We want to add a table coffee mill to the range: the old-fashioned hand-cranked kind, with a hopper on top and a drawer for the grounds. It's for people who brew a pot or two a day and want something handsome on the shelf, so the front deserves some ornament. It's a premium product, and we expect to sell about 200 a year.

One fill is 25 g of beans, about 70 cm3, and the drawer should hold at least 100 cm3. It has to fit under a 240 mm shelf and stand on a 110 mm square, drawer pull included (the crank may overhang). Keep it under 1 kg. People hold it on the table with one hand or between their knees, so the drawer mustn't slide out. Beans take about 2 N m to grind, and 30 N at the handle is plenty. A hard bean can jam it at 5 N m, and someone will lean 100 N on the handle. The grind must be adjustable without tools, with an outlet opening from 0.2 mm or less up to at least 0.9 mm, in steps of 0.05 mm or finer, and refilling mustn't disturb it. A fill should run through without poking; a tap is fine. Kitchens go from steamy to bone dry in winter, and it has to keep grinding evenly through that. No leaded metal or varnish may touch the coffee, and the owner should be able to open it for brushing out with ordinary hand tools.

We're a small wood and metal workshop. There's no money for press dies or plastic moulds, and one person puts the mills together at a bench.

# The design

**What decides the design**

1. **Loads.** At 2 N m and 30 N the crank needs a radius of at least 2 / 30 = 67 mm. The jam is 5 N m and the leaning hand 100 N. I allow another 120 N for beans pushing the grinding cone down.
2. **Wood movement.** The block is walnut, which shrinks about 0.28 % across the grain per point of moisture. Five points take 1.4 %, or 0.55 mm on a 39 mm hole. The finest opening is 0.2 mm, so wood may not set the two grinding faces sideways. Along the grain it hardly moves, and may set their height.

**Getting a fine, steady gap**

3. **Conical burrs.** With a 20° half-angle, 3 mm of lift changes the gap by 3 × sin 20° = 1.03 mm. On a 1 mm pitch screw with 12 clicks a turn, one click is 0.03 mm of gap. Flat burrs on the same screw would step 0.083 mm, which misses the 0.05 mm asked.
4. **Both bearings stand on the ring burr.** The alternative is one bearing at the hopper's mouth and one on a bar under the roof. That bar hangs on long M3 screws, and its own 3.4 mm holes alone would let a bearing there sit 0.2 mm off centre, as much as the whole finest opening. Instead a three-armed bridge sits in milled seats on the ring burr and carries both bushes. The bar below takes thrust only.
5. **Setting from below.** A nut under the crank is easier to reach, but crank and lid come off at every refill and the nut would be handled each time. A wheel under the roof, reached with the drawer out, is left alone.

**Burrs and their grip on the block**

6. The cone is 32 mm across and 19 mm high, with five leaning flutes that draw beans down. The ring has 36 fine teeth and the cone 35, so they never all meet at once. The cone's grooves fade from 0.85 mm deep to 0.05 mm at the outlet, so the gap sizes the grounds. Both burrs are hardened 420 stainless.
7. Four M3 screws draw the ring's flange down on the block, along the grain, where wood hardly shrinks. At an assumed 800 N each and a friction of 0.3 they hold 4 × 800 × 0.3 × 24.5 mm = 23.5 N m. Two of them also hold the bar. With those two out, the other two keep the ring in place.

**Spindle, bridge and adjuster**

8. The bushes are 38.5 mm apart. The leaning hand makes 100 N × 79 mm = 7.9 N m, or 205 N on each bush and 1.7 MPa on its 10 × 12 mm. The bridge is aluminium, and its arms pass 12 mm above the cone at the middle setting, so beans slide under them.
9. The spindle stands on the end of a hollow bronze M12 × 1 screw. Beans and hand together make 220 N on 23 mm2, or 10 MPa. An E-clip under the wheel keeps the cone from lifting, and a ball plunger gives the clicks.

**Crank, hopper and block**

10. The crank radius is 79 mm, so running takes 2 / 0.079 = 25 N. The arm is 8 × 6 mm alloy steel, at about 180 MPa beside the hub under the leaning hand, where the steel yields at about 400 MPa even when annealed. The hub lifts off a 7 mm square.
11. The hopper is brass, 0.6 mm thick. Doubling that would add about 80 g of the 103 g in hand. It screws to the ring's flange and carries only beans and lid.
12. The block is 88 mm square with a 64 mm cavity. The tray is 55 × 68.5 mm inside and 37 mm deep up to the notch that passes the wheel, which gives 139 cm3. The cherry front carries a carved border, four brass wire scrolls and a ring pull.

**Making 200 a year**

- Block: sawn, turned, routed from below and varnished outside only. Inside corners are round.
- Hopper and lid: spun from soft brass on split mandrels, with rounded corners; the hopper's screw holes are drilled afterwards.
- Burrs: turned, milled, hardened and ground, with grooves open at one end for the cutter.
- Spindle: turned, milled, hardened and ground.
- Bridge: turned and reamed in one holding, so that both bush seats line up, then milled and anodised.
- Bar and adjuster: milled and turned. The adjuster's thrust face and thread are cut in one chucking.
- Crank: investment-cast, with one parting plane, then faced and broached. Its wax mould is the one mould we pay for.
- Knob, pin, eye and backplate: turned from bar.
- Drawer boards: routed, rebated and glued.
- Bottom plate: laser-cut brass. Scrolls and pull ring: bent wire.

**Bought parts**

Bushes, ball plunger, E-clip, spring pin, magnets, screws, washers and the pull's lock nut.

**Assembly**

1. Glue a magnet into the block's rear wall. Set the ring burr on the block and draw it down with two screws from below.
2. Press the bushes into the bridge and screw it to the ring.
3. Lower the hopper over the flange and drive its four screws.
4. On the bench, fit adjuster and plunger to the bar. Pin the cone to the spindle, pass the tail through the adjuster and push on the clip.
5. Pass this unit up from below and drive the two bar screws.
6. Screw on the bottom plate.
7. Fit the lid. Put the knob on its pin, rivet the pin into the crank, and drop the crank on.
8. Raise the cone until the burrs touch, and count the clicks back from there.
9. Glue up the drawer, fit its magnet, ornament and pull, and slide it in.

**Check against the brief**

- Height under 240 mm: met, 215 mm at the middle setting and 216.5 mm at the finest, since the crank rises with the cone.
- Base within 110 mm: met, 88 mm wide and 97 mm deep over the pull.
- Mass under 1 kg: met, 897 g.
- Handle force of 30 N: met, 25 N.
- 5 N m jam and 100 N lean: to be tested. The sums above leave room, but the screws' preload is assumed, and needs a tightening torque before release. The mill must also be held, since the knob's middle stands up to 35 mm outside the base and a leaning hand would tip it.
- Opening from 0.2 to 0.9 mm: met, 0 to 1.03 mm between the lands. At the finest setting 0.1 mm remains where two grooves meet.
- Steps of 0.05 mm: met, 0.03 mm.
- Setting without tools, undisturbed by refilling: met, by a 22 mm finger wheel that lid and crank don't touch.
- Beans, 70 cm3: met, about 138 cm3 by estimate. Drawer, 100 cm3: met, 139 cm3.
- Feeding without poking: to be tested. A few beans may lodge on the bridge's arms.
- Even grinding through damp and dry: to be tested. The cone may sit about 0.08 mm off centre from bearing play, by estimate. At 0.2 mm that opens one side to about 0.28 mm; if the grounds show it, the spindle must be ground to suit its bushes.
- Bottom plate through damp and dry: open. Between screw rows 76 mm apart the wood moves 1.1 mm, and the round countersunk holes can't follow. The plate needs countersunk slots that point to its middle.
- Drawer stays shut: to be tested. The magnets should hold about 4 N.
- No leaded metal or varnish on coffee: met. The leaded brass is in the knob and backplate only.
- Opens with hand tools: met, with a screwdriver and a hex key.
- Cost: not costed. No press die or plastic mould is needed, but the crank's wax mould must be quoted.

Weak spots I accept:

- The drawer has 1.0 mm of side play, and drying can take 0.9 mm of it (64 × 1.4 %). A sixth point would jam it; if trials show that much drying, the drawer must be made narrower.
- At the coarsest setting the wheel passes the notch's corner by 1.75 mm with the drawer pushed aside.
- The crank's loose square (6.85 mm in 7 mm) leaves the knob about 3.5 mm of free play along its circle.
- Grounds heap under the outlet, so a full charge wants a tap before the drawer is pulled.
- The bridge is mostly chips from solid bar.

design.py (build123d, millimetres) builds the pieces and their assembly, and ends with product, the parts list, where each made piece names the folder of its shop programs. Its other words: bodies: what moves as one, the first standing still; joins: how the copies of a body hold; joints: a tree, each at 0 in the pose drawn; after: joints that move first; holds_by: the pair that keeps a setting, or hand, or load; stops: copies that meet at the end of a range; followers: pushed along until they touch; order: each copy with the way it comes from, and how far; show: about six seconds of the product at work; comes_out: pulls right out; slack: loose by nature, but captive; along: threaded on before the wire is fixed; yearly: how many are made in a year; spec: the ratings, loads, sizes and flows of such a product.

FILE: design.py
"""Hand coffee mill: walnut block, spun brass hopper, conical burrs set from below, lift-off crank."""
from math import cos, radians, sin, tan

from build123d import *

# A profile is a list of (r, z) or (r, z, corner radius).

# Bottom plate and body; heights from the table
BLOCK, BLOCK_CORNER, BLOCK_EDGE = 88, 3, 1.5
PLATE_T = 1.2
PLATE_HOLE, PLATE_SINK = 2.4, 4  # for 2 mm countersunk wood screws
PLATE_SCREWS = [(x, y) for x in (-38, 38) for y in (-37, 0, 37)]
PLATE_PILOT, PLATE_PILOT_DEPTH = 1.4, 12
SKIRT_Z = 78.5
SHOULDER = [(29.3, SKIRT_Z), (30.6, 74.8), (31.5, 74.6), (33, 71, 6), (36.2, 68.6), (36.4, 67.4), (45, 65.3, 40), (63, 53.5)]
CHUTE_D, RECESS_D = 39, 60  # the chute leaves the wood 1 to shrink round the ring burr; the recess in the roof takes the support bar
CLAMPS, CLAMP_R, CLAMP_ANGLE, CLAMP_HOLE = 4, 24.5, 75, 4  # M3 screws that draw the ring burr down on the block, along its grain
CAVITY_W, ROOF = 64, 50.5
CAVITY_BACK, CAVITY_CORNER = 37, 6.5  # the corners are cut past square, for the drawer
RELIEFS = [(side * (CAVITY_W / 2 - 4.5), CAVITY_BACK - 4.5) for side in (1, -1)]
SKIRT_SCREW_Z, SKIRT_SCREW_ANGLES, SKIRT_HOLE = 83.5, (45, 135, 225, 315), 4.5

# Hopper and lid; inside profiles, heights from the skirt's edge, and the lid's from the top of the hopper's mouth
WALL, SKIRT_R, MOUTH_R, MOUTH_Z = 0.6, 28.5, 23.2, 74.7
HOPPER = [(20, MOUTH_Z), (MOUTH_R, MOUTH_Z, 1.2),  # lip turned in
          (MOUTH_R, 68, 3), (22, 65.5, 1.8), (28.2, 57.8, 1.2), (23.7, 54.5, 1.8), (23.7, 51.7, 1.2), (22.9, 50.5, 1.8),
          (22.9, 39, 8), (32.6, 32.5, 6), (33, 20, 18), (26.2, 12, 1.8), (SKIRT_R, 9.8, 1.5), (SKIRT_R, 0)]
LID_Z = SKIRT_Z + MOUTH_Z + WALL
LID_R = MOUTH_R + WALL + 0.3
LID = [(7.7, 2.6), (9.5, 2.6, 6), (21, 0, 6), (25.3, 0, 1.4), (25.3, -2.4, 1.2), (LID_R, -3.5, 1.8), (LID_R, -5.5)]

# Burrs, with heights from the outlet
OUTLET_Z, BURR_R, TAPER = 68, 16, 20
TRAVEL = 3  # of the cone, from burrs touching to a gap of 1; drawn half way
SLOPE = tan(radians(TAPER))
RING_D, RING_H, THROAT_Z = 38, 23, 8
FLANGE_R, FLANGE_Z, RIM_R = SKIRT_R - 0.1, SKIRT_Z - OUTLET_Z, 26.7  # the flange fills the hopper's skirt, and the rim its waist
RING_BORE = [(RIM_R - 0.5, RING_H), (18, 18.5), (15, 15), (BURR_R - THROAT_Z * SLOPE, THROAT_Z), (BURR_R, 0)]
RING_WALL = [(RING_D / 2 - 0.5, 0), (RING_D / 2, 0.5), (RING_D / 2, FLANGE_Z, 0.5), (FLANGE_R, FLANGE_Z)]
RING_RIM = [(FLANGE_R, 19.8), (RIM_R, 21.5), (RIM_R, RING_H)]
SKIRT_THREAD, CLAMP_THREAD = 6.5, 8.7  # blind, M4 and M3
BREAKERS, BREAKER_D, BREAKER_LINE = 12, 6, ((15.2, 0, 19.5), (9.8, 0, 4))  # coarse grooves in the mouth
RING_TEETH, CONE_TEETH, INSIDE, OUTSIDE = 36, 35, -1, 1  # fine saw teeth, and the side of each burr that they are on
TOOTH_H, TOOTH_DEPTH, OUTLET_DEPTH = 10, 0.85, 0.05  # their grooves fade toward the outlet, so that the gap alone sizes the grounds
ROOT_R, TOOTH_BACK, TOOTH_TWIST = 0.75, 30, 4  # the two sets twist against each other, and shear downward
CONE_H, CONE_HUB_D, CONE_HUB_H, CONE_HUB_ROOT = 19, 16, 7, 0.6
CONE = [(BURR_R - CONE_H * SLOPE, CONE_H), (BURR_R, 0)]
FLUTES, FLUTE_D, FLUTE_TOP, FLUTE_RUN = 5, 12, (12, 0, CONE_H), (6, 10.5, -15)  # they lean, to draw beans down
FLUTE_LAP = 1  # height of the flat along a flute's sides
CROSS_PIN_D = 3

# Bridge: three arms on the ring burr, and a tube with both of the spindle's bushes
SPINDLE_D, FOOT_D, PLAY, RUN_PLAY, EDGE_BREAK = 10, 8, 0.05, 0.03, 0.3
BUSH_D, BUSH_L = 12, 12  # ISO 3547 wrapped bush: seat H7, shaft f7
BRIDGE_Z, BRIDGE_ARMS, BRIDGE_R, BRIDGE_W, BRIDGE_T, BRIDGE_BOSS, BRIDGE_BLEND = 87, 3, 22, 7, 18, 18, 6.5
ARCH_D, ARCH_H = 34, 10.5  # the arms stand on legs, so that whole beans pass under the tube to the turning cone
TUBE_D, TUBE_H, TUBE_ROOT = 16, 61, 0.8
M3_CLEAR, WASHER_T = 3.4, 0.8

# Support bar and adjuster, M12 x 1
CONE_Z = OUTLET_Z - TRAVEL / 2
CROSS_PIN_Z = CONE_Z - CONE_HUB_H / 2
FOOT_Z = CONE_Z - CONE_HUB_H - 0.5
BAR_Z = CONE_Z - CONE_HUB_H - TRAVEL / 2  # at the coarsest setting the cone's hub meets the bar
BAR_W, BAR_T, BAR_BOSS, BAR_BLEND = 8, 6, 18, 5
GABLE_X, GABLE_L, GABLE_Y, GABLE_H = 14.5, 5, 4.5, 3.5  # under the outlet the bar is ridged, and sheds the grounds
ADJUST_D, ADJUST_PITCH, ADJUST_BORE, RELIEF_D, RELIEF_W = 12, 1, 5, 10.5, 1.5
WHEEL_D, WHEEL_T, OVERTRAVEL = 22, 5, 0.7  # the burrs touch before the wheel meets the bar
WHEEL_Z = BAR_Z - BAR_T - TRAVEL / 2 - OVERTRAVEL
CLICKS, CLICK_D, CLICK_DEPTH = 12, 3, 0.5  # flutes for the fingers and the plunger's ball: 0.03 of gap a click
ADJUST_L = FOOT_Z - WHEEL_Z
ADJUST_STUD = [(RELIEF_D / 2, ADJUST_L), (ADJUST_D / 2, ADJUST_L - 0.5), (ADJUST_D / 2, RELIEF_W)]
PLUNGER_D, PLUNGER_L, BALL_D, BALL_STROKE, BALL_PRELOAD = 4, 9, 2.5, 0.8, 0.1
PLUNGER_R, PLUNGER_Z = WHEEL_D / 2 - CLICK_DEPTH + BALL_STROKE - BALL_PRELOAD, WHEEL_Z - WHEEL_T / 2
LUG_H = BAR_Z - PLUNGER_Z + BAR_W / 2

# The spindle's tail passes through the adjuster, and a clip under the wheel keeps the cone from rising
TAIL_D, CLIP_D, CLIP_T, CLIP_PLAY, WELL_D, WELL_DEPTH = 4, 3.2, 0.6, 0.1, 17, 2.5  # groove for DIN 6799 3.2
GROOVE_W, GROOVE_Z = CLIP_T + 0.05, WELL_DEPTH - WHEEL_T - ADJUST_L - CLIP_PLAY
TAIL_END = GROOVE_Z - GROOVE_W - 1.5
TAIL = [(TAIL_D / 2 - EDGE_BREAK, TAIL_END), (TAIL_D / 2, TAIL_END + EDGE_BREAK), (TAIL_D / 2, 0, 0.3)]

# Spindle top and crank; heights from the hub's underside
HUB_Z, HUB_H = 175.5, 12
SQUARE, SQUARE_H, TIP, TIP_H, LEAD_IN = 7, 10, 5, 16, 0.5  # drive square inside the hub
SQUARE_PLAY, STEP_ROOT, STEP_GAP = 0.15, 0.6, 0.8  # the step stands clear of the cone, which its pin alone places
SPINDLE_STEP, SPINDLE_SHOULDER = CONE_Z + CONE_H + STEP_GAP - FOOT_Z, HUB_Z - FOOT_Z
SHANK_R = (SPINDLE_D - RUN_PLAY) / 2
SHANK = [(SHANK_R, SPINDLE_STEP), (SHANK_R, SPINDLE_SHOULDER - 1.5), (SHANK_R - 0.1, SPINDLE_SHOULDER)]  # its top leads into the bushes
HUB = [(11, 0, 0.5), (11, 4.8), (10.7, 5.1), (9.1, 9), (8.7, 9.2), (7, 11, 1), (7, HUB_H, 0.4)]
CRANK_R, KNOB_ANGLE = 79, 166
KNOB_AT = (CRANK_R * cos(radians(KNOB_ANGLE)), CRANK_R * sin(radians(KNOB_ANGLE)))
ARM_BENDS, ARM_RADII = [(-24, 0), (-79, -15)], [45, 17]
ARM_W, ARM_T, ARM_EDGE, ARM_Z = 8, 6, 2.5, 4.5
BOSS_Z, KNOB_Z = 1, 12.5
BOSS = [(7.8, BOSS_Z, 0.4), (7.8, 8, 2), (6.2, KNOB_Z)]

# Knob and its pin; heights from the knob's foot
KNOB_R, KNOB_H, END_PLAY = 15.6, 23.5, 0.3
KNOB = [(6, KNOB_H), (11, 22.4, 15), (15, 20.6), (15, 20.2), (KNOB_R, 19.8, 1), (KNOB_R, 17, 1.5), (4.7, 15, 3), (5.1, 7, 30), (6.2, 0)]
REEDS, REED_D, REED_DEPTH = 80, 1, 0.3
PIN_D, PIN_TAIL, RIVET_D, RIVET_H = 7, 5.5, 8, 1.5
PIN_HEAD_D, PIN_HEAD_Z, PIN_TOP = 12, KNOB_H + END_PLAY, 27
PIN_HEAD = [(0, PIN_TOP), (3, PIN_TOP, 7), (PIN_HEAD_D / 2, PIN_HEAD_Z + EDGE_BREAK)]
PIN_SHANK = [((PIN_TAIL - PLAY) / 2, 0), (PIN_D / 2 - PLAY, 0), (PIN_D / 2 - PLAY, PIN_HEAD_Z), (PIN_HEAD_D / 2, PIN_HEAD_Z)]

# Drawer
DRAWER_W, DRAWER_H, FRONT_T, FRONT_Y, FRONT_EDGE = 63, 48.5, 8, -BLOCK / 2 - 1.5, 1
SIDE_T, BACK_T, FLOOR_T, REBATE, FLOOR_REBATE = 4, 6, 3, 3, 2
NOTCH_W, NOTCH_DEPTH, NOTCH_CORNER = 28, 8.5, 4  # in the back, to pass under the adjuster
SIDE_L = CAVITY_BACK - FRONT_Y - FRONT_T - BACK_T + 2 * REBATE
TRAY_Y = FRONT_Y + FRONT_T - REBATE + SIDE_L / 2
FLOOR_W = DRAWER_W - 2 * (SIDE_T - FLOOR_REBATE)
MAGNET_D, MAGNET_T, MAGNET_H, POCKET_D, POCKET_DEPTH = 6, 2, 20, 6.1, 2.3  # a pair at the back holds the drawer with about 4 N
PULL_H = 27.5  # above the drawer's lower edge
BORDER, BORDER_W, BORDER_SLOPE = (44.5, 28), 3.6, 30  # carved vee, on its middle line
BORDER_DEPTH = BORDER_W / 2 * tan(radians(BORDER_SLOPE))
SCROLL_WIRE, SCROLL_GROOVE, SCROLL_START = 0.9, 1, (4.6, 8.5)
SCROLL_RUN, SCROLL_CREST, SCROLL_CURL, SCROLL_TIP = 6.2, (7, -38), (3.2, 140), (2.5, 100)  # a straight; arcs as (radius, angle)
SCROLL_TURNS = [(0, 0, 0), (180, 0, 0), (0, 180, 0), (0, 0, 180)]

# Ring pull
BACKPLATE_T = 2
BACKPLATE = [(3.2, BACKPLATE_T), (6, 1.9, 0.6), (6.4, 1.2), (9, 0.8, 0.5), (9, 0)]
EYE_D, EYE_W, EYE_HOLE, EYE_Z, EYE_COLLAR = 6, 3, 3, 2.8, 0.6
EYE = [(0, EYE_Z + EYE_D / 2), (EYE_D / 2, EYE_Z + EYE_D / 2, 2.8), (EYE_D / 2, 0)]
EYE_SHANK, EYE_CLEAR = 16, 3.2  # M3, with lock nut and washer inside the drawer
EYE_STUD = [(1.1, -EYE_SHANK), (1.5, 0.4 - EYE_SHANK), (1.5, 0)]
PULL_R, PULL_WIRE, PULL_ARC = 11, 2.4, 359


def section(*profile):
    """A closed profile as a sketch in the XZ plane."""
    with BuildSketch(Plane.XZ) as sketch:
        Polygon([p[:2] for p in profile], align=None)
        for r, z, radius in (p for p in profile if len(p) > 2):
            fillet(sketch.vertices().sort_by_distance((r, z))[0], radius)
    return sketch.sketch


def radial(radius, z, angles):
    """Places round the spindle, each with its z pointing outward."""
    return [Rot(0, 0, angle) * Pos(radius, 0, z) * Rot(0, 90, 0) for angle in angles]


def root_line(side):
    """The centre of a fine groove's round root, at the outlet and at its top."""
    top = Vector(BURR_R - TOOTH_H * SLOPE + side * (ROOT_R - TOOTH_DEPTH), 0, TOOTH_H)
    return Vector(BURR_R + side * (ROOT_R - OUTLET_DEPTH), 0, 0), top.rotate(Axis.Z, -side * TOOTH_TWIST)


def tooth_back(side):
    """The way in which a tooth's back rises from the root."""
    return Vector(0, -side).rotate(Axis.Z, TOOTH_BACK - side * TOOTH_TWIST)


def saw_groove(side):
    """The room between two saw teeth: a steep cutting face, a round root and a sloping back."""
    outlet, top = root_line(side)
    run = outlet - top
    face = Vector(run.X, run.Y).normalized() if side == OUTSIDE else Vector(-1, 0)
    with BuildPart() as groove:
        with BuildSketch(Plane(top, x_dir=(1, 0, 0))) as room:
            with BuildLine():
                Polyline((0, 0), 3 * face, 3 * tooth_back(side), close=True)
            make_face()
            offset(amount=ROOT_R)
        extrude(amount=run.length, dir=run.normalized())
        extrude(room.sketch, amount=4, dir=(0, 0, 1))
    return groove.part


def scroll_line():
    with BuildLine() as line:
        crest = JernArc(SCROLL_START, (1, 0), *SCROLL_CREST)
        run = PolarLine(crest @ 1, SCROLL_RUN, SCROLL_CREST[1])
        curl = JernArc(run @ 1, run % 1, *SCROLL_CURL)
        JernArc(curl @ 1, curl % 1, *SCROLL_TIP)
    return line.wire()


def spun(profile):
    with BuildPart() as shell:
        with BuildSketch(Plane.XZ):
            with BuildLine():
                FilletPolyline([p[:2] for p in profile], radius=[p[2] for p in profile[1:-1]])
                offset(amount=WALL, side=Side.LEFT)
            make_face()
        revolve(axis=Axis.Z)
    return shell.part


def make_body():
    with BuildPart() as body:
        with BuildSketch(Plane.XY.offset(PLATE_T)):
            RectangleRounded(BLOCK, BLOCK, BLOCK_CORNER)
        extrude(amount=SKIRT_Z)
        revolve(section((0, SKIRT_Z), *SHOULDER, (SHOULDER[-1][0], 0), (0, 0)), Axis.Z, mode=Mode.INTERSECT)
        arches = [e for e in body.edges() if e.bounding_box().min.Z > ROOF and max(abs((e @ 0.5).X), abs((e @ 0.5).Y)) > BLOCK / 2 - 1]
        fillet(arches, BLOCK_EDGE)
        with BuildSketch():
            with Locations((0, CAVITY_BACK)):
                Rectangle(CAVITY_W, BLOCK, align=(Align.CENTER, Align.MAX))
            with Locations(RELIEFS):
                Circle(CAVITY_CORNER)
        extrude(amount=ROOF, mode=Mode.SUBTRACT)
        with BuildSketch():
            Circle(RECESS_D / 2)
        extrude(amount=BAR_Z, mode=Mode.SUBTRACT)
        Hole(CHUTE_D / 2)
        with PolarLocations(CLAMP_R, CLAMPS, CLAMP_ANGLE):
            Hole(CLAMP_HOLE / 2)
        with Locations([(x, y, PLATE_T) for x, y in PLATE_SCREWS]):
            Hole(PLATE_PILOT / 2, PLATE_PILOT_DEPTH)
        with Locations(radial(CAVITY_BACK, PLATE_T + MAGNET_H, [90])):
            Hole(POCKET_D / 2, POCKET_DEPTH)
    return body.part


def make_bottom_plate():
    with BuildPart() as plate:
        with BuildSketch():
            RectangleRounded(BLOCK, BLOCK, BLOCK_CORNER)
        extrude(amount=PLATE_T)
        with Locations([Location(at, (180, 0, 0)) for at in PLATE_SCREWS]):
            CounterSinkHole(PLATE_HOLE / 2, PLATE_SINK / 2, counter_sink_angle=90)
    return plate.part


def make_hopper():
    with BuildPart() as hopper:
        add(spun(HOPPER))
        with Locations(radial(SKIRT_R, SKIRT_SCREW_Z - SKIRT_Z, SKIRT_SCREW_ANGLES)):
            Hole(SKIRT_HOLE / 2, 2)
    return hopper.part


def make_lid():
    return spun(LID)


def make_ring_burr():
    top, bottom = map(Vector, BREAKER_LINE)
    with BuildPart() as breaker:
        with BuildSketch(Plane(top, z_dir=bottom - top)):
            Circle(BREAKER_D / 2)
        extrude(amount=(bottom - top).length)
    with BuildPart() as ring:
        revolve(section(*RING_BORE, *RING_WALL, *RING_RIM), Axis.Z)
        with PolarLocations(0, BREAKERS):
            add(breaker.part, mode=Mode.SUBTRACT)
        with PolarLocations(0, RING_TEETH):
            add(saw_groove(INSIDE), mode=Mode.SUBTRACT)
        with BuildSketch(Plane.XY.offset(BRIDGE_Z - OUTLET_Z)), PolarLocations(BRIDGE_R / 2, BRIDGE_ARMS):  # seats that centre the bridge
            SlotCenterToCenter(BRIDGE_R, BRIDGE_W)
        extrude(amount=RING_H, mode=Mode.SUBTRACT)
        with PolarLocations(BRIDGE_R, BRIDGE_ARMS):
            Hole(3 / 2)  # M3
        with Locations((0, 0, FLANGE_Z)), PolarLocations(CLAMP_R, CLAMPS, CLAMP_ANGLE):
            Hole(3 / 2, CLAMP_THREAD)
        with Locations(radial(FLANGE_R, SKIRT_SCREW_Z - OUTLET_Z, SKIRT_SCREW_ANGLES)):
            Hole(4 / 2, SKIRT_THREAD)
    return ring.part


def make_cone_burr():
    run = Vector(FLUTE_RUN)
    lap = Vector(run.X, run.Y) * (FLUTE_LAP / -run.Z)
    with BuildPart() as flute:
        with BuildSketch(Plane(FLUTE_TOP, x_dir=lap, z_dir=(0, 0, 1))):
            SlotCenterToCenter(lap.length, FLUTE_D)
        extrude(amount=run.length, dir=run.normalized())
    with BuildPart() as cone:
        revolve(section((0, CONE_H), *CONE, (CONE_HUB_D / 2, 0, CONE_HUB_ROOT), (CONE_HUB_D / 2, -CONE_HUB_H), (0, -CONE_HUB_H)), Axis.Z)
        with PolarLocations(0, CONE_TEETH):
            add(saw_groove(OUTSIDE), mode=Mode.SUBTRACT)
        with PolarLocations(0, FLUTES):
            add(flute.part, mode=Mode.SUBTRACT)
        Hole(FOOT_D / 2)
        with Locations(radial(0, -CONE_HUB_H / 2, [0])):
            Hole(CROSS_PIN_D / 2)
    return cone.part


def make_spindle():
    foot = (FOOT_D - RUN_PLAY) / 2
    step, shoulder = SPINDLE_STEP, SPINDLE_SHOULDER
    with BuildPart() as spindle:
        with BuildSketch(Plane.XY.offset(shoulder)):
            Rectangle(SQUARE - SQUARE_PLAY, SQUARE - SQUARE_PLAY)
        extrude(amount=SQUARE_H)
        with BuildSketch(Plane.XY.offset(shoulder)):
            Rectangle(TIP, TIP)
        extrude(amount=TIP_H)
        chamfer(spindle.edges().group_by(Axis.Z)[-1], LEAD_IN)
        revolve(section((0, TAIL_END), *TAIL, (foot - EDGE_BREAK, 0), (foot, EDGE_BREAK), (foot, step, STEP_ROOT),
                        *SHANK, (0, shoulder)), Axis.Z)
        with BuildSketch(Plane.XY.offset(GROOVE_Z)):
            Circle(TAIL_D)
            Circle(CLIP_D / 2, mode=Mode.SUBTRACT)
        extrude(amount=-GROOVE_W, mode=Mode.SUBTRACT)
        with Locations(radial(0, CROSS_PIN_Z - FOOT_Z, [0])):
            Hole(CROSS_PIN_D / 2)
    return spindle.part


def bridge_plan():
    with BuildSketch() as plan:
        Circle(BRIDGE_BOSS / 2)
        with PolarLocations(BRIDGE_R / 2, BRIDGE_ARMS):
            SlotCenterToCenter(BRIDGE_R, BRIDGE_W - PLAY)
        fillet(plan.vertices().sort_by_distance((0, 0))[:2 * BRIDGE_ARMS], BRIDGE_BLEND)
    return plan.sketch


def make_bridge():
    with BuildPart() as bridge:
        extrude(bridge_plan(), BRIDGE_T)
        Cylinder(TUBE_D / 2, TUBE_H, align=(Align.CENTER, Align.CENTER, Align.MIN))
        root = bridge.edges().filter_by(GeomType.CIRCLE).filter_by(lambda e: e.radius == TUBE_D / 2).sort_by(Axis.Z)[0]
        fillet(root, TUBE_ROOT)
        chamfer(bridge.edges().sort_by(Axis.Z)[-1], EDGE_BREAK)
        Hole(ARCH_D / 2, ARCH_H)
        Hole(BUSH_D / 2)
        with PolarLocations(BRIDGE_R, BRIDGE_ARMS):
            Hole(M3_CLEAR / 2)
    return bridge.part


def bar_plan():
    with BuildSketch() as plan:
        SlotCenterToCenter(2 * CLAMP_R, BAR_W)
        Circle(BAR_BOSS / 2)
        fillet(plan.vertices().sort_by_distance((0, 0))[:4], BAR_BLEND)
    return plan.sketch


def make_support_bar():
    with BuildPart() as bar:
        extrude(bar_plan(), -BAR_T)
        with Locations((PLUNGER_R, 0)):  # lug for the plunger
            Box(PLUNGER_L, BAR_W, LUG_H, align=(Align.MIN, Align.CENTER, Align.MAX))
        with BuildSketch(), GridLocations(2 * GABLE_X, 2 * GABLE_Y, 2, 2):
            SlotCenterToCenter(GABLE_L, 2 * GABLE_H)
        extrude(amount=EDGE_BREAK - GABLE_H, taper=45, mode=Mode.SUBTRACT)
        Hole(ADJUST_D / 2)
        with PolarLocations(CLAMP_R, 2):
            Hole(M3_CLEAR / 2)
        with Locations(radial(0, PLUNGER_Z - BAR_Z, [0])):
            Hole(PLUNGER_D / 2)  # M4
    return bar.part


def make_adjusting_screw():
    with BuildPart() as screw:
        with BuildSketch():
            Circle(WHEEL_D / 2)
        extrude(amount=-WHEEL_T)
        chamfer(screw.edges().filter_by(GeomType.CIRCLE), EDGE_BREAK)
        revolve(section((0, ADJUST_L), *ADJUST_STUD, (RELIEF_D / 2, RELIEF_W), (RELIEF_D / 2, 0), (0, 0)), Axis.Z)
        Hole(ADJUST_BORE / 2)
        with Locations((0, 0, -WHEEL_T)):
            Hole(WELL_D / 2, WELL_DEPTH)
        with PolarLocations(WHEEL_D / 2 - CLICK_DEPTH + CLICK_D / 2, CLICKS):
            Hole(CLICK_D / 2)
    return screw.part


def make_crank(holes=True):
    with BuildPart() as crank:
        with BuildLine(Plane.XY.offset(ARM_Z)):
            FilletPolyline((0, 0), *ARM_BENDS, KNOB_AT, radius=ARM_RADII)
        with BuildSketch(Plane.YZ), Locations((0, ARM_Z)):
            RectangleRounded(ARM_W, ARM_T, ARM_EDGE)
        sweep()
        revolve(section((0, 0), *HUB, (0, HUB_H)), Axis.Z)
        revolve(Pos(KNOB_AT) * section((0, BOSS_Z), *BOSS, (0, KNOB_Z)), Axis(KNOB_AT, (0, 0, 1)))
        if holes:
            with BuildSketch():
                Rectangle(SQUARE, SQUARE)
            extrude(amount=HUB_H, mode=Mode.SUBTRACT)
            with Locations(KNOB_AT):
                Hole(PIN_TAIL / 2)
    return crank.part


def make_knob():
    with BuildPart() as knob:
        revolve(section((0, KNOB_H), *KNOB, (0, 0)), Axis.Z)
        Hole(PIN_D / 2)
        with PolarLocations(KNOB_R - REED_DEPTH + REED_D / 2, REEDS):
            Hole(REED_D / 2)
    return knob.part

def make_knob_pin(riveted=True):
    tail, under = PIN_SHANK[0][0], BOSS_Z - KNOB_Z
    with BuildPart() as pin:
        revolve(section((0, under), (tail, under), *PIN_SHANK, *PIN_HEAD[::-1]), Axis.Z)
        with BuildSketch(Plane.XY.offset(under)):
            Circle(RIVET_D / 2 if riveted else tail)
        extrude(amount=-RIVET_H if riveted else -RIVET_H * (RIVET_D / 2 / tail) ** 2)
    return pin.part


def end_board(thickness):
    """Front or back of the drawer, its outer face on z = 0, rebated for sides and floor."""
    with BuildPart() as board:
        Box(DRAWER_W, DRAWER_H, thickness - REBATE, align=(Align.CENTER, Align.MIN, Align.MAX))
        with Locations((0, FLOOR_T)):
            Box(DRAWER_W - 2 * SIDE_T, DRAWER_H - FLOOR_T, thickness, align=(Align.CENTER, Align.MIN, Align.MAX))
    return board.part


def make_drawer_front():
    with BuildPart() as border:
        with BuildSketch():
            Rectangle(BORDER[0] + BORDER_W, BORDER[1] + BORDER_W)
        extrude(amount=-BORDER_DEPTH, taper=90 - BORDER_SLOPE)
        with BuildSketch(Plane.XY.offset(-BORDER_DEPTH)):
            Rectangle(*BORDER)
        extrude(amount=BORDER_DEPTH, taper=90 - BORDER_SLOPE, mode=Mode.SUBTRACT)
    with BuildPart() as groove:
        add(make_scroll(SCROLL_GROOVE))
        with Locations(scroll_line() ^ 0, scroll_line() ^ 1):
            Sphere(SCROLL_GROOVE / 2)
    with BuildPart() as front:
        add(end_board(FRONT_T))
        fillet(front.edges().group_by(Axis.Z)[-1], FRONT_EDGE)
        with Locations((0, PULL_H)):
            add(border.part, mode=Mode.SUBTRACT)
            Hole(EYE_CLEAR / 2)
            with Locations([Rot(*turn) for turn in SCROLL_TURNS]):
                add(groove.part, mode=Mode.SUBTRACT)
    return front.part


def make_drawer_back():
    with BuildPart() as back:
        add(end_board(BACK_T))
        with BuildSketch(), Locations((0, DRAWER_H)):
            RectangleRounded(NOTCH_W, 2 * NOTCH_DEPTH, NOTCH_CORNER)
        extrude(amount=-BACK_T, mode=Mode.SUBTRACT)
        with Locations((0, MAGNET_H)):
            Hole(POCKET_D / 2, POCKET_DEPTH)
    return back.part


def make_drawer_side():
    with BuildPart() as side:
        Box(SIDE_L, DRAWER_H, SIDE_T, align=(Align.CENTER, Align.MIN, Align.MAX))
        with Locations((0, 0, FLOOR_REBATE - SIDE_T)):
            Box(SIDE_L, FLOOR_T, FLOOR_REBATE, align=(Align.CENTER, Align.MIN, Align.MAX), mode=Mode.SUBTRACT)
    return side.part


def make_drawer_floor():
    with BuildPart() as floor:
        Box(SIDE_L, FLOOR_W, FLOOR_T, align=(Align.CENTER, Align.CENTER, Align.MAX))
    return floor.part


def make_scroll(d=SCROLL_WIRE):
    with BuildPart() as scroll:
        with BuildSketch(Plane(SCROLL_START, z_dir=(1, 0, 0))):
            Circle(d / 2)
        sweep(path=scroll_line())
    return scroll.part


def make_backplate():
    with BuildPart() as plate:
        revolve(section((0, BACKPLATE_T), *BACKPLATE, (0, 0)), Axis.Z)
        Hole(EYE_CLEAR / 2)
    return plate.part


def make_eye():
    with BuildPart() as eye:
        revolve(section(*EYE, *EYE_STUD[::-1], (0, -EYE_SHANK)), Axis.Z)
        with BuildSketch(Plane.XY.offset(EYE_COLLAR)), GridLocations(EYE_W + EYE_D, 0, 2, 1):
            Rectangle(EYE_D, 2 * EYE_D)
        extrude(amount=EYE_D, mode=Mode.SUBTRACT)
        with Locations(radial(0, EYE_Z, [0])):
            Hole(EYE_HOLE / 2)
    return eye.part


def make_pull_ring():
    with BuildPart() as ring:
        with BuildSketch(Plane.XZ), Locations((PULL_R, 0)):
            Circle(PULL_WIRE / 2)
        revolve(axis=Axis.Z, revolution_arc=PULL_ARC)
    return ring.part


# Bought parts
def make_plate_screw(d=2, length=12):
    with BuildPart() as screw:
        revolve(section((0, 0), (d, 0), (d / 2, -d / 2), (d / 2, 1.2 * d - length), (0.1, -length), (0, -length)), Axis.Z)
        Box(2 * d, d / 4, d / 2, mode=Mode.SUBTRACT)
    return screw.part


def make_skirt_screw():
    with BuildPart() as screw:
        revolve(section((0, 2.2), (2, 2.2, 2.5), (3.8, 0.6, 0.8), (3.8, 0), (2, 0), (2, -5.5), (1.5, -6), (0, -6)), Axis.Z)
        with Locations((0, 0, 2.2)):
            Box(8, 1, 2, mode=Mode.SUBTRACT)  # slot
    return screw.part


def make_cap_screw(length):
    with BuildPart() as screw:
        revolve(section((0, 3), (2.5, 3), (2.75, 2.7), (2.75, 0), (1.5, 0), (1.5, 0.35 - length), (1.15, -length), (0, -length)), Axis.Z)
        with BuildSketch(Plane.XY.offset(3)):
            RegularPolygon(2.5 / 2, 6, major_radius=False)
        extrude(amount=-1.6, mode=Mode.SUBTRACT)
    return screw.part


def make_bush():
    with BuildPart() as bush:
        bore, seat = SPINDLE_D / 2, BUSH_D / 2
        revolve(section((bore, 0.2), (bore + 0.2, 0), (seat - 0.2, 0), (seat, 0.6), (seat, BUSH_L - 0.6), (seat - 0.2, BUSH_L),
                        (bore + 0.2, BUSH_L), (bore, BUSH_L - 0.2)), Axis.Z, revolution_arc=358)
    return bush.part


def make_plunger():
    with BuildPart() as plunger:
        Cylinder(PLUNGER_D / 2, PLUNGER_L, align=(Align.CENTER, Align.CENTER, Align.MAX))
        chamfer(plunger.edges().filter_by(GeomType.CIRCLE), EDGE_BREAK)
        Hole(BALL_D / 2 - 0.02, 1)  # rolled in, keeps the ball
        with Locations((0, 0, -0.15)):
            Cylinder(BALL_D / 2 + 0.05, 5.4, align=(Align.CENTER, Align.CENTER, Align.MAX), mode=Mode.SUBTRACT)
        with Locations((0, 0, -PLUNGER_L)):
            Box(PLUNGER_D, 0.6, 1.4, mode=Mode.SUBTRACT)
    return plunger.part


def make_plunger_ball():
    with BuildPart() as ball:
        with Locations((0, 0, BALL_STROKE - BALL_D / 2)):
            Sphere(BALL_D / 2)
    return ball.part


def make_clip():
    with BuildPart() as clip:
        with BuildSketch():
            Circle(3.5)
            Circle(CLIP_D / 2, mode=Mode.SUBTRACT)
            Rectangle(4, 2.7, align=(Align.MIN, Align.CENTER), mode=Mode.SUBTRACT)
        extrude(amount=CLIP_T)
    return clip.part


def make_magnet():
    with BuildPart() as magnet:
        Cylinder(MAGNET_D / 2, MAGNET_T, align=(Align.CENTER, Align.CENTER, Align.MIN))
    return magnet.part


def make_lock_washer():
    with BuildPart() as washer:
        revolve(section((1.8, 0), (3.1, 0), (3.1, WASHER_T), (1.8, WASHER_T)), Axis.Z, revolution_arc=354)
    return washer.part


def make_cross_pin():
    with BuildPart() as pin:
        Cylinder(CROSS_PIN_D / 2, CONE_HUB_D)
        chamfer(pin.edges().filter_by(GeomType.CIRCLE), 0.6, 0.3)
        Hole(0.9)
        Box(0.36, CROSS_PIN_D, CONE_HUB_D, align=(Align.CENTER, Align.MAX, Align.CENTER), mode=Mode.SUBTRACT)
    return pin.part


def make_washer(d, thickness):
    with BuildPart() as washer:
        revolve(section((1.6, 0), (d / 2, 0), (d / 2, thickness), (1.6, thickness)), Axis.Z)
    return washer.part


def make_eye_nut():
    with BuildPart() as nut:
        with BuildSketch():
            RegularPolygon(5.5 / 2, 6, major_radius=False)
        extrude(amount=2.4)
        revolve(section((0, 2.4), (2.6, 2.4), (2.2, 4), (0, 4)), Axis.Z)
        Hole(3 / 2)
    return nut.part


PULL_Z = PLATE_T + PULL_H
PULL_Y = FRONT_Y - BACKPLATE_T - EYE_Z
PULL_HANG = PULL_Z - 0.15  # the wire lies low in the eye

if __name__ == "__main__":
    on_front = Location((0, FRONT_Y, PULL_Z), (90, 0, 0))
    on_bar = Rot(0, 0, CLAMP_ANGLE)
    in_lug = on_bar * Location((PLUNGER_R, 0, PLUNGER_Z), (0, -90, 0))
    on_bridge = [Pos(0, 0, BRIDGE_Z + BRIDGE_T) * place for place in PolarLocations(BRIDGE_R, BRIDGE_ARMS)]
    under_bar = [on_bar * Location((s * CLAMP_R, 0, BAR_Z - BAR_T), (180, 0, 0)) for s in (-1, 1)]
    under_roof = [on_bar * Location((0, s * CLAMP_R, BAR_Z), (180, 0, 0)) for s in (-1, 1)]
    washer_up = Pos(0, 0, WASHER_T)
    side, scroll, bush, magnet = make_drawer_side(), make_scroll(), make_bush(), make_magnet()
    plate_screw, skirt_screw, lock_washer, ring_washer = make_plate_screw(), make_skirt_screw(), make_lock_washer(), make_washer(9, WASHER_T)
    bridge_screw, ring_screw, bar_screw = make_cap_screw(25), make_cap_screw(30), make_cap_screw(35)
    assembly = Compound(children=[
        Location() * make_body(),  # Body-1
        Location() * make_bottom_plate(),  # Bottom plate-1
        *[Location(at, (180, 0, 0)) * plate_screw for at in PLATE_SCREWS],  # Plate screw
        Location((0, 0, SKIRT_Z)) * make_hopper(),  # Hopper-1
        *[place * skirt_screw for place in radial(SKIRT_R + WALL, SKIRT_SCREW_Z, SKIRT_SCREW_ANGLES)],  # Skirt screw
        Location((0, 0, LID_Z)) * make_lid(),  # Lid-1
        Location((0, 0, OUTLET_Z)) * make_ring_burr(),  # Ring burr-1
        Location((0, 0, BRIDGE_Z)) * make_bridge(),  # Bridge-1
        *[Location((0, 0, BRIDGE_Z + z)) * bush for z in (ARCH_H, TUBE_H - BUSH_L)],  # Bush
        *[place * ring_washer for place in under_roof],  # Ring washer
        *[place * washer_up * lock_washer for place in under_roof],  # Lock washer
        *[place * lock_washer for place in on_bridge + under_bar],  # Lock washer
        *[place * washer_up * washer_up * ring_screw for place in under_roof],  # Ring screw
        *[place * washer_up * bridge_screw for place in on_bridge],  # Bridge screw
        *[place * washer_up * bar_screw for place in under_bar],  # Bar screw
        on_bar * Location((0, 0, BAR_Z)) * make_support_bar(),  # Support bar-1
        on_bar * Location((0, 0, WHEEL_Z)) * make_adjusting_screw(),  # Adjusting screw-1
        in_lug * make_plunger(),  # Plunger-1
        in_lug * Location((0, 0, -BALL_PRELOAD)) * make_plunger_ball(),  # Plunger ball-1
        Location((0, 0, FOOT_Z + GROOVE_Z - GROOVE_W)) * make_clip(),  # E-clip-1
        Location((0, 0, FOOT_Z)) * make_spindle(),  # Spindle-1
        Location((0, 0, CONE_Z)) * make_cone_burr(),  # Cone burr-1
        Location((0, 0, CROSS_PIN_Z), (0, 90, 0)) * make_cross_pin(),  # Cross pin-1
        Location((0, 0, HUB_Z)) * make_crank(),  # Crank-1
        Location((*KNOB_AT, HUB_Z + KNOB_Z)) * make_knob(),  # Knob-1
        Location((*KNOB_AT, HUB_Z + KNOB_Z)) * make_knob_pin(),  # Knob pin-1
        Location((0, FRONT_Y, PLATE_T), (90, 0, 0)) * make_drawer_front(),  # Drawer front-1
        Location((0, CAVITY_BACK, PLATE_T), (90, 180, 0)) * make_drawer_back(),  # Drawer back-1
        *[Location((s * DRAWER_W / 2, TRAY_Y, PLATE_T), (90, s * 90, 0)) * side for s in (-1, 1)],  # Drawer side
        Location((0, TRAY_Y, PLATE_T + FLOOR_T), (0, 0, 90)) * make_drawer_floor(),  # Drawer floor-1
        *[Location((0, CAVITY_BACK + s * POCKET_DEPTH, PLATE_T + MAGNET_H), (s * 90, 0, 0)) * magnet for s in (1, -1)],  # Magnet
        *[on_front * Rot(*turn) * scroll for turn in SCROLL_TURNS],  # Scroll
        on_front * make_backplate(),  # Backplate-1
        on_front * Location((0, 0, BACKPLATE_T)) * make_eye(),  # Eye-1
        on_front * Location((0, 0, -FRONT_T), (180, 0, 0)) * make_washer(7, 0.5),  # Eye washer-1
        on_front * Location((0, 0, -FRONT_T - 0.5), (180, 0, 0)) * make_eye_nut(),  # Eye nut-1
        Location((0, PULL_Y, PULL_HANG - PULL_R), (90, 0, 270 - PULL_ARC / 2)) * make_pull_ring(),  # Pull ring-1
    ])


def made(folder, material, finish, **more):
    return {"folder": folder, "material": material, "finish": finish, **more}


def copies(name, count):
    return [f"{name}-{n + 1}" for n in range(count)]


def adjuster_thread(male, z0, z1):
    return [{"male": male, "d": ADJUST_D, "pitch": ADJUST_PITCH, "from": [0, 0, z0], "to": [0, 0, z1]}]


UP, DOWN, FRONT, BACK = [0, 0, 1], [0, 0, -1], [0, -1, 0], [0, 1, 0]
IRON = "#6a5f55 blackened steel"
SETTING = 360 * TRAVEL / 2 / ADJUST_PITCH
LUG_WAY = [cos(radians(CLAMP_ANGLE)), sin(radians(CLAMP_ANGLE)), 0]
PLUNGER = "ball plunger M4 x 9, slot, stainless, 4 to 9 N"
LOCK_WASHERS = copies("Lock washer", 7)
product = {
    "name": "Hand coffee mill",
    "yearly": 200,
    "pieces": {
        "Body": made("body", "walnut", "#66321c walnut"),
        "Bottom plate": made("bottom_plate", "brass C260", "brass"),
        "Hopper": made("hopper", "brass C260", "brass"),
        "Lid": made("lid", "brass C260", "brass"),
        "Ring burr": made("ring_burr", "stainless steel 420", "steel"),
        "Cone burr": made("cone_burr", "stainless steel 420", "steel"),
        "Spindle": made("spindle", "stainless steel 420", IRON),
        "Bridge": made("bridge", "aluminium 6061-T6", "aluminium"),
        "Support bar": made("support_bar", "stainless steel 304", "steel", threads=adjuster_thread(False, -BAR_T, 0)),
        "Adjusting screw": made("adjusting_screw", "phosphor bronze", "bronze", threads=adjuster_thread(True, RELIEF_W, ADJUST_L)),  # its end, with food grease, is the thrust bearing
        "Crank": made("crank", "alloy steel 42CrMo4", IRON),
        "Knob": made("knob", "brass C360", "brass"),
        "Knob pin": made("knob_pin", "mild steel S235", IRON, set=True),
        "Drawer front": made("drawer_front", "cherry", "#9a5a24 cherry"),
        "Drawer back": made("drawer_back", "cherry", "cherry"),
        "Drawer side": made("drawer_side", "cherry", "cherry"),
        "Drawer floor": made("drawer_floor", "cherry", "cherry"),
        "Scroll": made("scroll", "brass C260", "brass"),
        "Backplate": made("backplate", "brass C360", "brass"),
        "Eye": made("eye", "brass C260", "brass"),
        "Pull ring": made("pull_ring", "brass C260", "brass"),
        "Skirt screw": {"bought": "slotted mushroom head screw M4 x 6, head 7.6", "material": "stainless steel 304", "finish": "#8c8076 steel", "grams": 1.1,
                        "threads": [{"male": True, "d": 4, "pitch": 0.7, "from": [0, 0, 0], "to": [0, 0, -6]}]},
        "Bridge screw": {"bought": "ISO4762 M3x25", "material": "stainless steel 304"},
        "Ring screw": {"bought": "ISO4762 M3x30", "material": "stainless steel 304"},
        "Bar screw": {"bought": "ISO4762 M3x35", "material": "stainless steel 304"},
        "Ring washer": {"bought": "large washer ISO7093 M3, 9 x 0.8, stainless", "material": "stainless steel 304", "finish": "steel", "grams": 0.35},
        "Lock washer": {"bought": "spring lock washer M3, DIN 127 B, 3.1 x 6.2 x 0.8", "material": "stainless spring steel 301", "finish": "steel", "grams": 0.1},
        "Bush": {"bought": "wrapped composite bush 10 x 12 x 12", "material": "steel strip with sintered bronze and lead-free PTFE lining",
                 "finish": "tin-plated steel", "grams": 3.1},  # runs dry
        "Plunger": {"bought": PLUNGER, "material": "stainless steel 303", "finish": "steel", "grams": 0.67,
                    "threads": [{"male": True, "d": PLUNGER_D, "pitch": 0.7, "from": [0, 0, -PLUNGER_L], "to": [0, 0, 0]}]},
        "Plunger ball": {"bought": PLUNGER, "material": "hardened stainless steel", "finish": "steel", "grams": 0.06},
        "E-clip": {"bought": "DIN6799 3.2", "material": "stainless spring steel 301"},
        "Magnet": {"bought": "MAGNET 6x2"},
        "Plate screw": {"bought": "WOOD 2x12", "finish": "brass"},
        "Cross pin": {"bought": "slotted spring pin ISO 8752 3 x 16, stainless", "material": "stainless spring steel 301", "finish": "steel", "grams": 0.6},
        "Eye washer": {"bought": "ISO7089 M3", "material": "stainless steel 304"},
        "Eye nut": {"bought": "ISO10511 M3", "material": "stainless steel 304"},
    },
    "bodies": {
        "frame": ["Body-1"],
        "spindle": ["Spindle-1", "Cone burr-1", "Cross pin-1", "E-clip-1"],
        "crank": ["Crank-1", "Knob pin-1"],
        "knob": ["Knob-1"],
        "lid": ["Lid-1"],
        "adjuster": ["Adjusting screw-1"],
        "ball": ["Plunger ball-1"],
        "drawer": ["Drawer front-1", "Drawer back-1", *copies("Drawer side", 2), "Drawer floor-1", *copies("Scroll", 4),
                   "Backplate-1", "Eye-1", "Eye washer-1", "Eye nut-1", "Magnet-2"],
        "ring": ["Pull ring-1"],
    },
    "joins": [
        ["Cross pin-1", "Spindle-1", "press"], ["Cross pin-1", "Cone burr-1", "press"],  # the pin is drawn closed; free, it is 0.3 to 0.5 larger
        ["Knob pin-1", "Crank-1", "stake"],
        *[[bush, "Bridge-1", "press"] for bush in copies("Bush", 2)],  # sold oversize, they take their size from the seat
        ["Plunger-1", "Support bar-1", "glue"],  # food-grade thread lock
        ["Magnet-1", "Body-1", "glue"], ["Magnet-2", "Drawer back-1", "glue"],  # unlike poles face each other
        *[[side, board, "glue"] for side in copies("Drawer side", 2) for board in ("Drawer front-1", "Drawer back-1", "Drawer floor-1")],
        ["Drawer floor-1", "Drawer front-1", "glue"], ["Drawer floor-1", "Drawer back-1", "glue"],
        *[[scroll, "Drawer front-1", "glue"] for scroll in copies("Scroll", 4)],
    ],
    "joints": [
        {"name": "grind", "type": "turn-slide", "on": "frame", "moves": "spindle", "at": [0, 0, BRIDGE_Z], "axis": UP, "range": [-TRAVEL / 2, TRAVEL / 2]},
        {"name": "fineness", "type": "screw", "on": "frame", "moves": "adjuster", "at": [0, 0, BAR_Z], "axis": UP, "pitch": ADJUST_PITCH,
         "range": [-SETTING, SETTING], "holds_by": ["Plunger ball-1", "Adjusting screw-1"]},  # the cone's stops end it, through the spindle
        {"name": "click", "type": "slide", "on": "frame", "moves": "ball", "at": [PLUNGER_R * LUG_WAY[0], PLUNGER_R * LUG_WAY[1], PLUNGER_Z],
         "axis": LUG_WAY, "range": [-BALL_PRELOAD, BALL_STROKE - BALL_PRELOAD]},
        {"name": "crank off", "type": "slide", "on": "spindle", "moves": "crank", "at": [0, 0, HUB_Z], "axis": UP, "range": [0, 50], "comes_out": True},
        {"name": "knob", "type": "hinge", "on": "crank", "moves": "knob", "at": [*KNOB_AT, HUB_Z + KNOB_Z], "axis": UP},
        {"name": "lid off", "type": "turn-slide", "on": "frame", "moves": "lid", "at": [0, 0, LID_Z], "axis": UP,
         "range": [0, 50], "comes_out": True, "after": {"crank off": 50}, "holds_by": "hand"},  # only its weight keeps it on
        {"name": "drawer", "type": "slide", "on": "frame", "moves": "drawer", "at": [0, FRONT_Y, PLATE_T], "axis": FRONT, "range": [0, 82], "comes_out": True,
         "holds_by": ["Magnet-2", "Magnet-1"]},
        {"name": "pull", "type": "hinge", "on": "drawer", "moves": "ring", "at": [0, PULL_Y, PULL_Z], "axis": [-1, 0, 0], "range": [-9, 189], "slack": True},  # from the front below it to the front above it
    ],
    "followers": [{"joint": "grind.slide", "between": ["Spindle-1", "Adjusting screw-1"], "toward": -1},
                  {"joint": "click", "between": ["Plunger ball-1", "Adjusting screw-1"], "toward": -1}],
    "stops": [
        {"joint": "drawer", "at": 0, "between": ["Drawer back-1", "Body-1"]},
        {"joint": "crank off", "at": 0, "between": ["Crank-1", "Spindle-1"]},
        {"joint": "lid off.slide", "at": 0, "between": ["Lid-1", "Hopper-1"]},
        {"joint": "grind.slide", "at": TRAVEL / 2, "between": ["Cone burr-1", "Ring burr-1"]},
        {"joint": "grind.slide", "at": -TRAVEL / 2, "between": ["Cone burr-1", "Support bar-1"]},
    ],
    "order": [
        {"put": ["Body-1"]},
        {"put": ["Magnet-1"], "from": FRONT, "travel": 85},
        {"put": ["Ring burr-1"], "from": UP, "travel": 25},
        {"put": copies("Ring washer", 2), "from": DOWN, "travel": 60},
        {"put": LOCK_WASHERS[:2], "from": DOWN, "travel": 60},
        {"put": copies("Ring screw", 2), "from": DOWN, "travel": 90},
        {"group": "bearings", "steps": [
            {"put": ["Bridge-1"]},
            {"put": ["Bush-1"], "from": DOWN, "travel": 25},
            {"put": ["Bush-2"], "from": UP, "travel": 15}]},
        {"put": ["@bearings"], "from": UP, "travel": 10},
        {"put": LOCK_WASHERS[2:5], "from": UP, "travel": 55},
        {"put": copies("Bridge screw", 3), "from": UP, "travel": 70},
        {"put": ["Hopper-1"], "from": UP, "travel": 75},
        *[{"put": [screw], "from": [cos(radians(a)), sin(radians(a)), 0], "travel": 40} for screw, a in zip(copies("Skirt screw", 4), SKIRT_SCREW_ANGLES)],
        {"group": "support", "steps": [
            {"put": ["Support bar-1"]},
            {"put": ["Adjusting screw-1"], "from": DOWN, "travel": 20},
            {"put": ["Plunger-1", "Plunger ball-1"], "from": LUG_WAY, "travel": 20}]},
        {"group": "runner", "steps": [
            {"put": ["Spindle-1"]},
            {"put": ["Cone burr-1"], "from": DOWN, "travel": 45},
            {"put": ["Cross pin-1"], "from": [1, 0, 0], "travel": 30},
            {"put": ["@support"], "from": DOWN, "travel": 20},
            {"put": ["E-clip-1"], "path": [[-4.8, 0, 0], [0, 0, -10]]}]},
        {"put": ["@runner"], "from": DOWN, "travel": 195},
        {"put": LOCK_WASHERS[5:], "from": DOWN, "travel": 55},
        {"put": copies("Bar screw", 2), "from": DOWN, "travel": 90},
        {"put": ["Bottom plate-1"], "from": DOWN, "travel": 10},
        {"put": copies("Plate screw", 6), "from": DOWN, "travel": 15},
        {"put": ["Lid-1"], "from": UP, "travel": 50},
        {"group": "handle", "steps": [
            {"put": ["Crank-1"]},
            {"put": ["Knob-1"], "from": UP, "travel": 10},
            {"put": ["Knob pin-1"], "from": UP, "travel": 45}]},
        {"put": ["@handle"], "from": UP, "travel": 20},
        {"group": "pull", "steps": [{"put": ["Pull ring-1"]}, {"put": ["Eye-1"], "along": "Pull ring-1"}]},  # the ring is twisted open for this, and closed again

        {"group": "tray", "steps": [
            {"put": ["Drawer floor-1"]},
            {"put": copies("Drawer side", 2), "from": UP, "travel": 10},
            {"put": ["Drawer back-1"], "from": BACK, "travel": 10},
            {"put": ["Magnet-2"], "from": BACK, "travel": 5},
            {"put": ["Drawer front-1"], "from": FRONT, "travel": 10},
            {"put": copies("Scroll", 4), "from": FRONT, "travel": 5},
            {"put": ["Backplate-1"], "from": FRONT, "travel": 5},
            {"put": ["@pull"], "from": FRONT, "travel": 20},
            {"put": ["Eye washer-1"], "from": BACK, "travel": 10},
            {"put": ["Eye nut-1"], "from": BACK, "travel": 10}]},
        {"put": ["@tray"], "from": FRONT, "travel": 85},
    ],
    "show": [
        {"move": {"grind.turn": -1080}, "seconds": 3.5, "steady": True},
        {"move": {"pull": 70}, "seconds": 0.4},
        {"move": {"drawer": 55}, "seconds": 1},
        {"move": {"drawer": 0}, "seconds": 1},
        {"move": {"pull": 0}, "seconds": 0.3},
    ],
    "spec": {"size": [None, None, 215], "grams": 897,
             "loads": [{"joint": "grind.turn", "newton_metres": 5},  # a hard bean; it runs at 2 N m
                       {"on": "Cone burr-1", "newtons": 120, "way": DOWN, "at": [0, 0, CONE_Z + CONE_H / 2]},  # the beans' thrust
                       {"on": "Knob-1", "newtons": 100, "way": DOWN, "at": [*KNOB_AT, HUB_Z + KNOB_Z + KNOB_H]}],  # a hand that leans on it
             "work": [{"drive": "fineness", "by": "finger", "out": "grind.slide", "travel": TRAVEL}]},
}
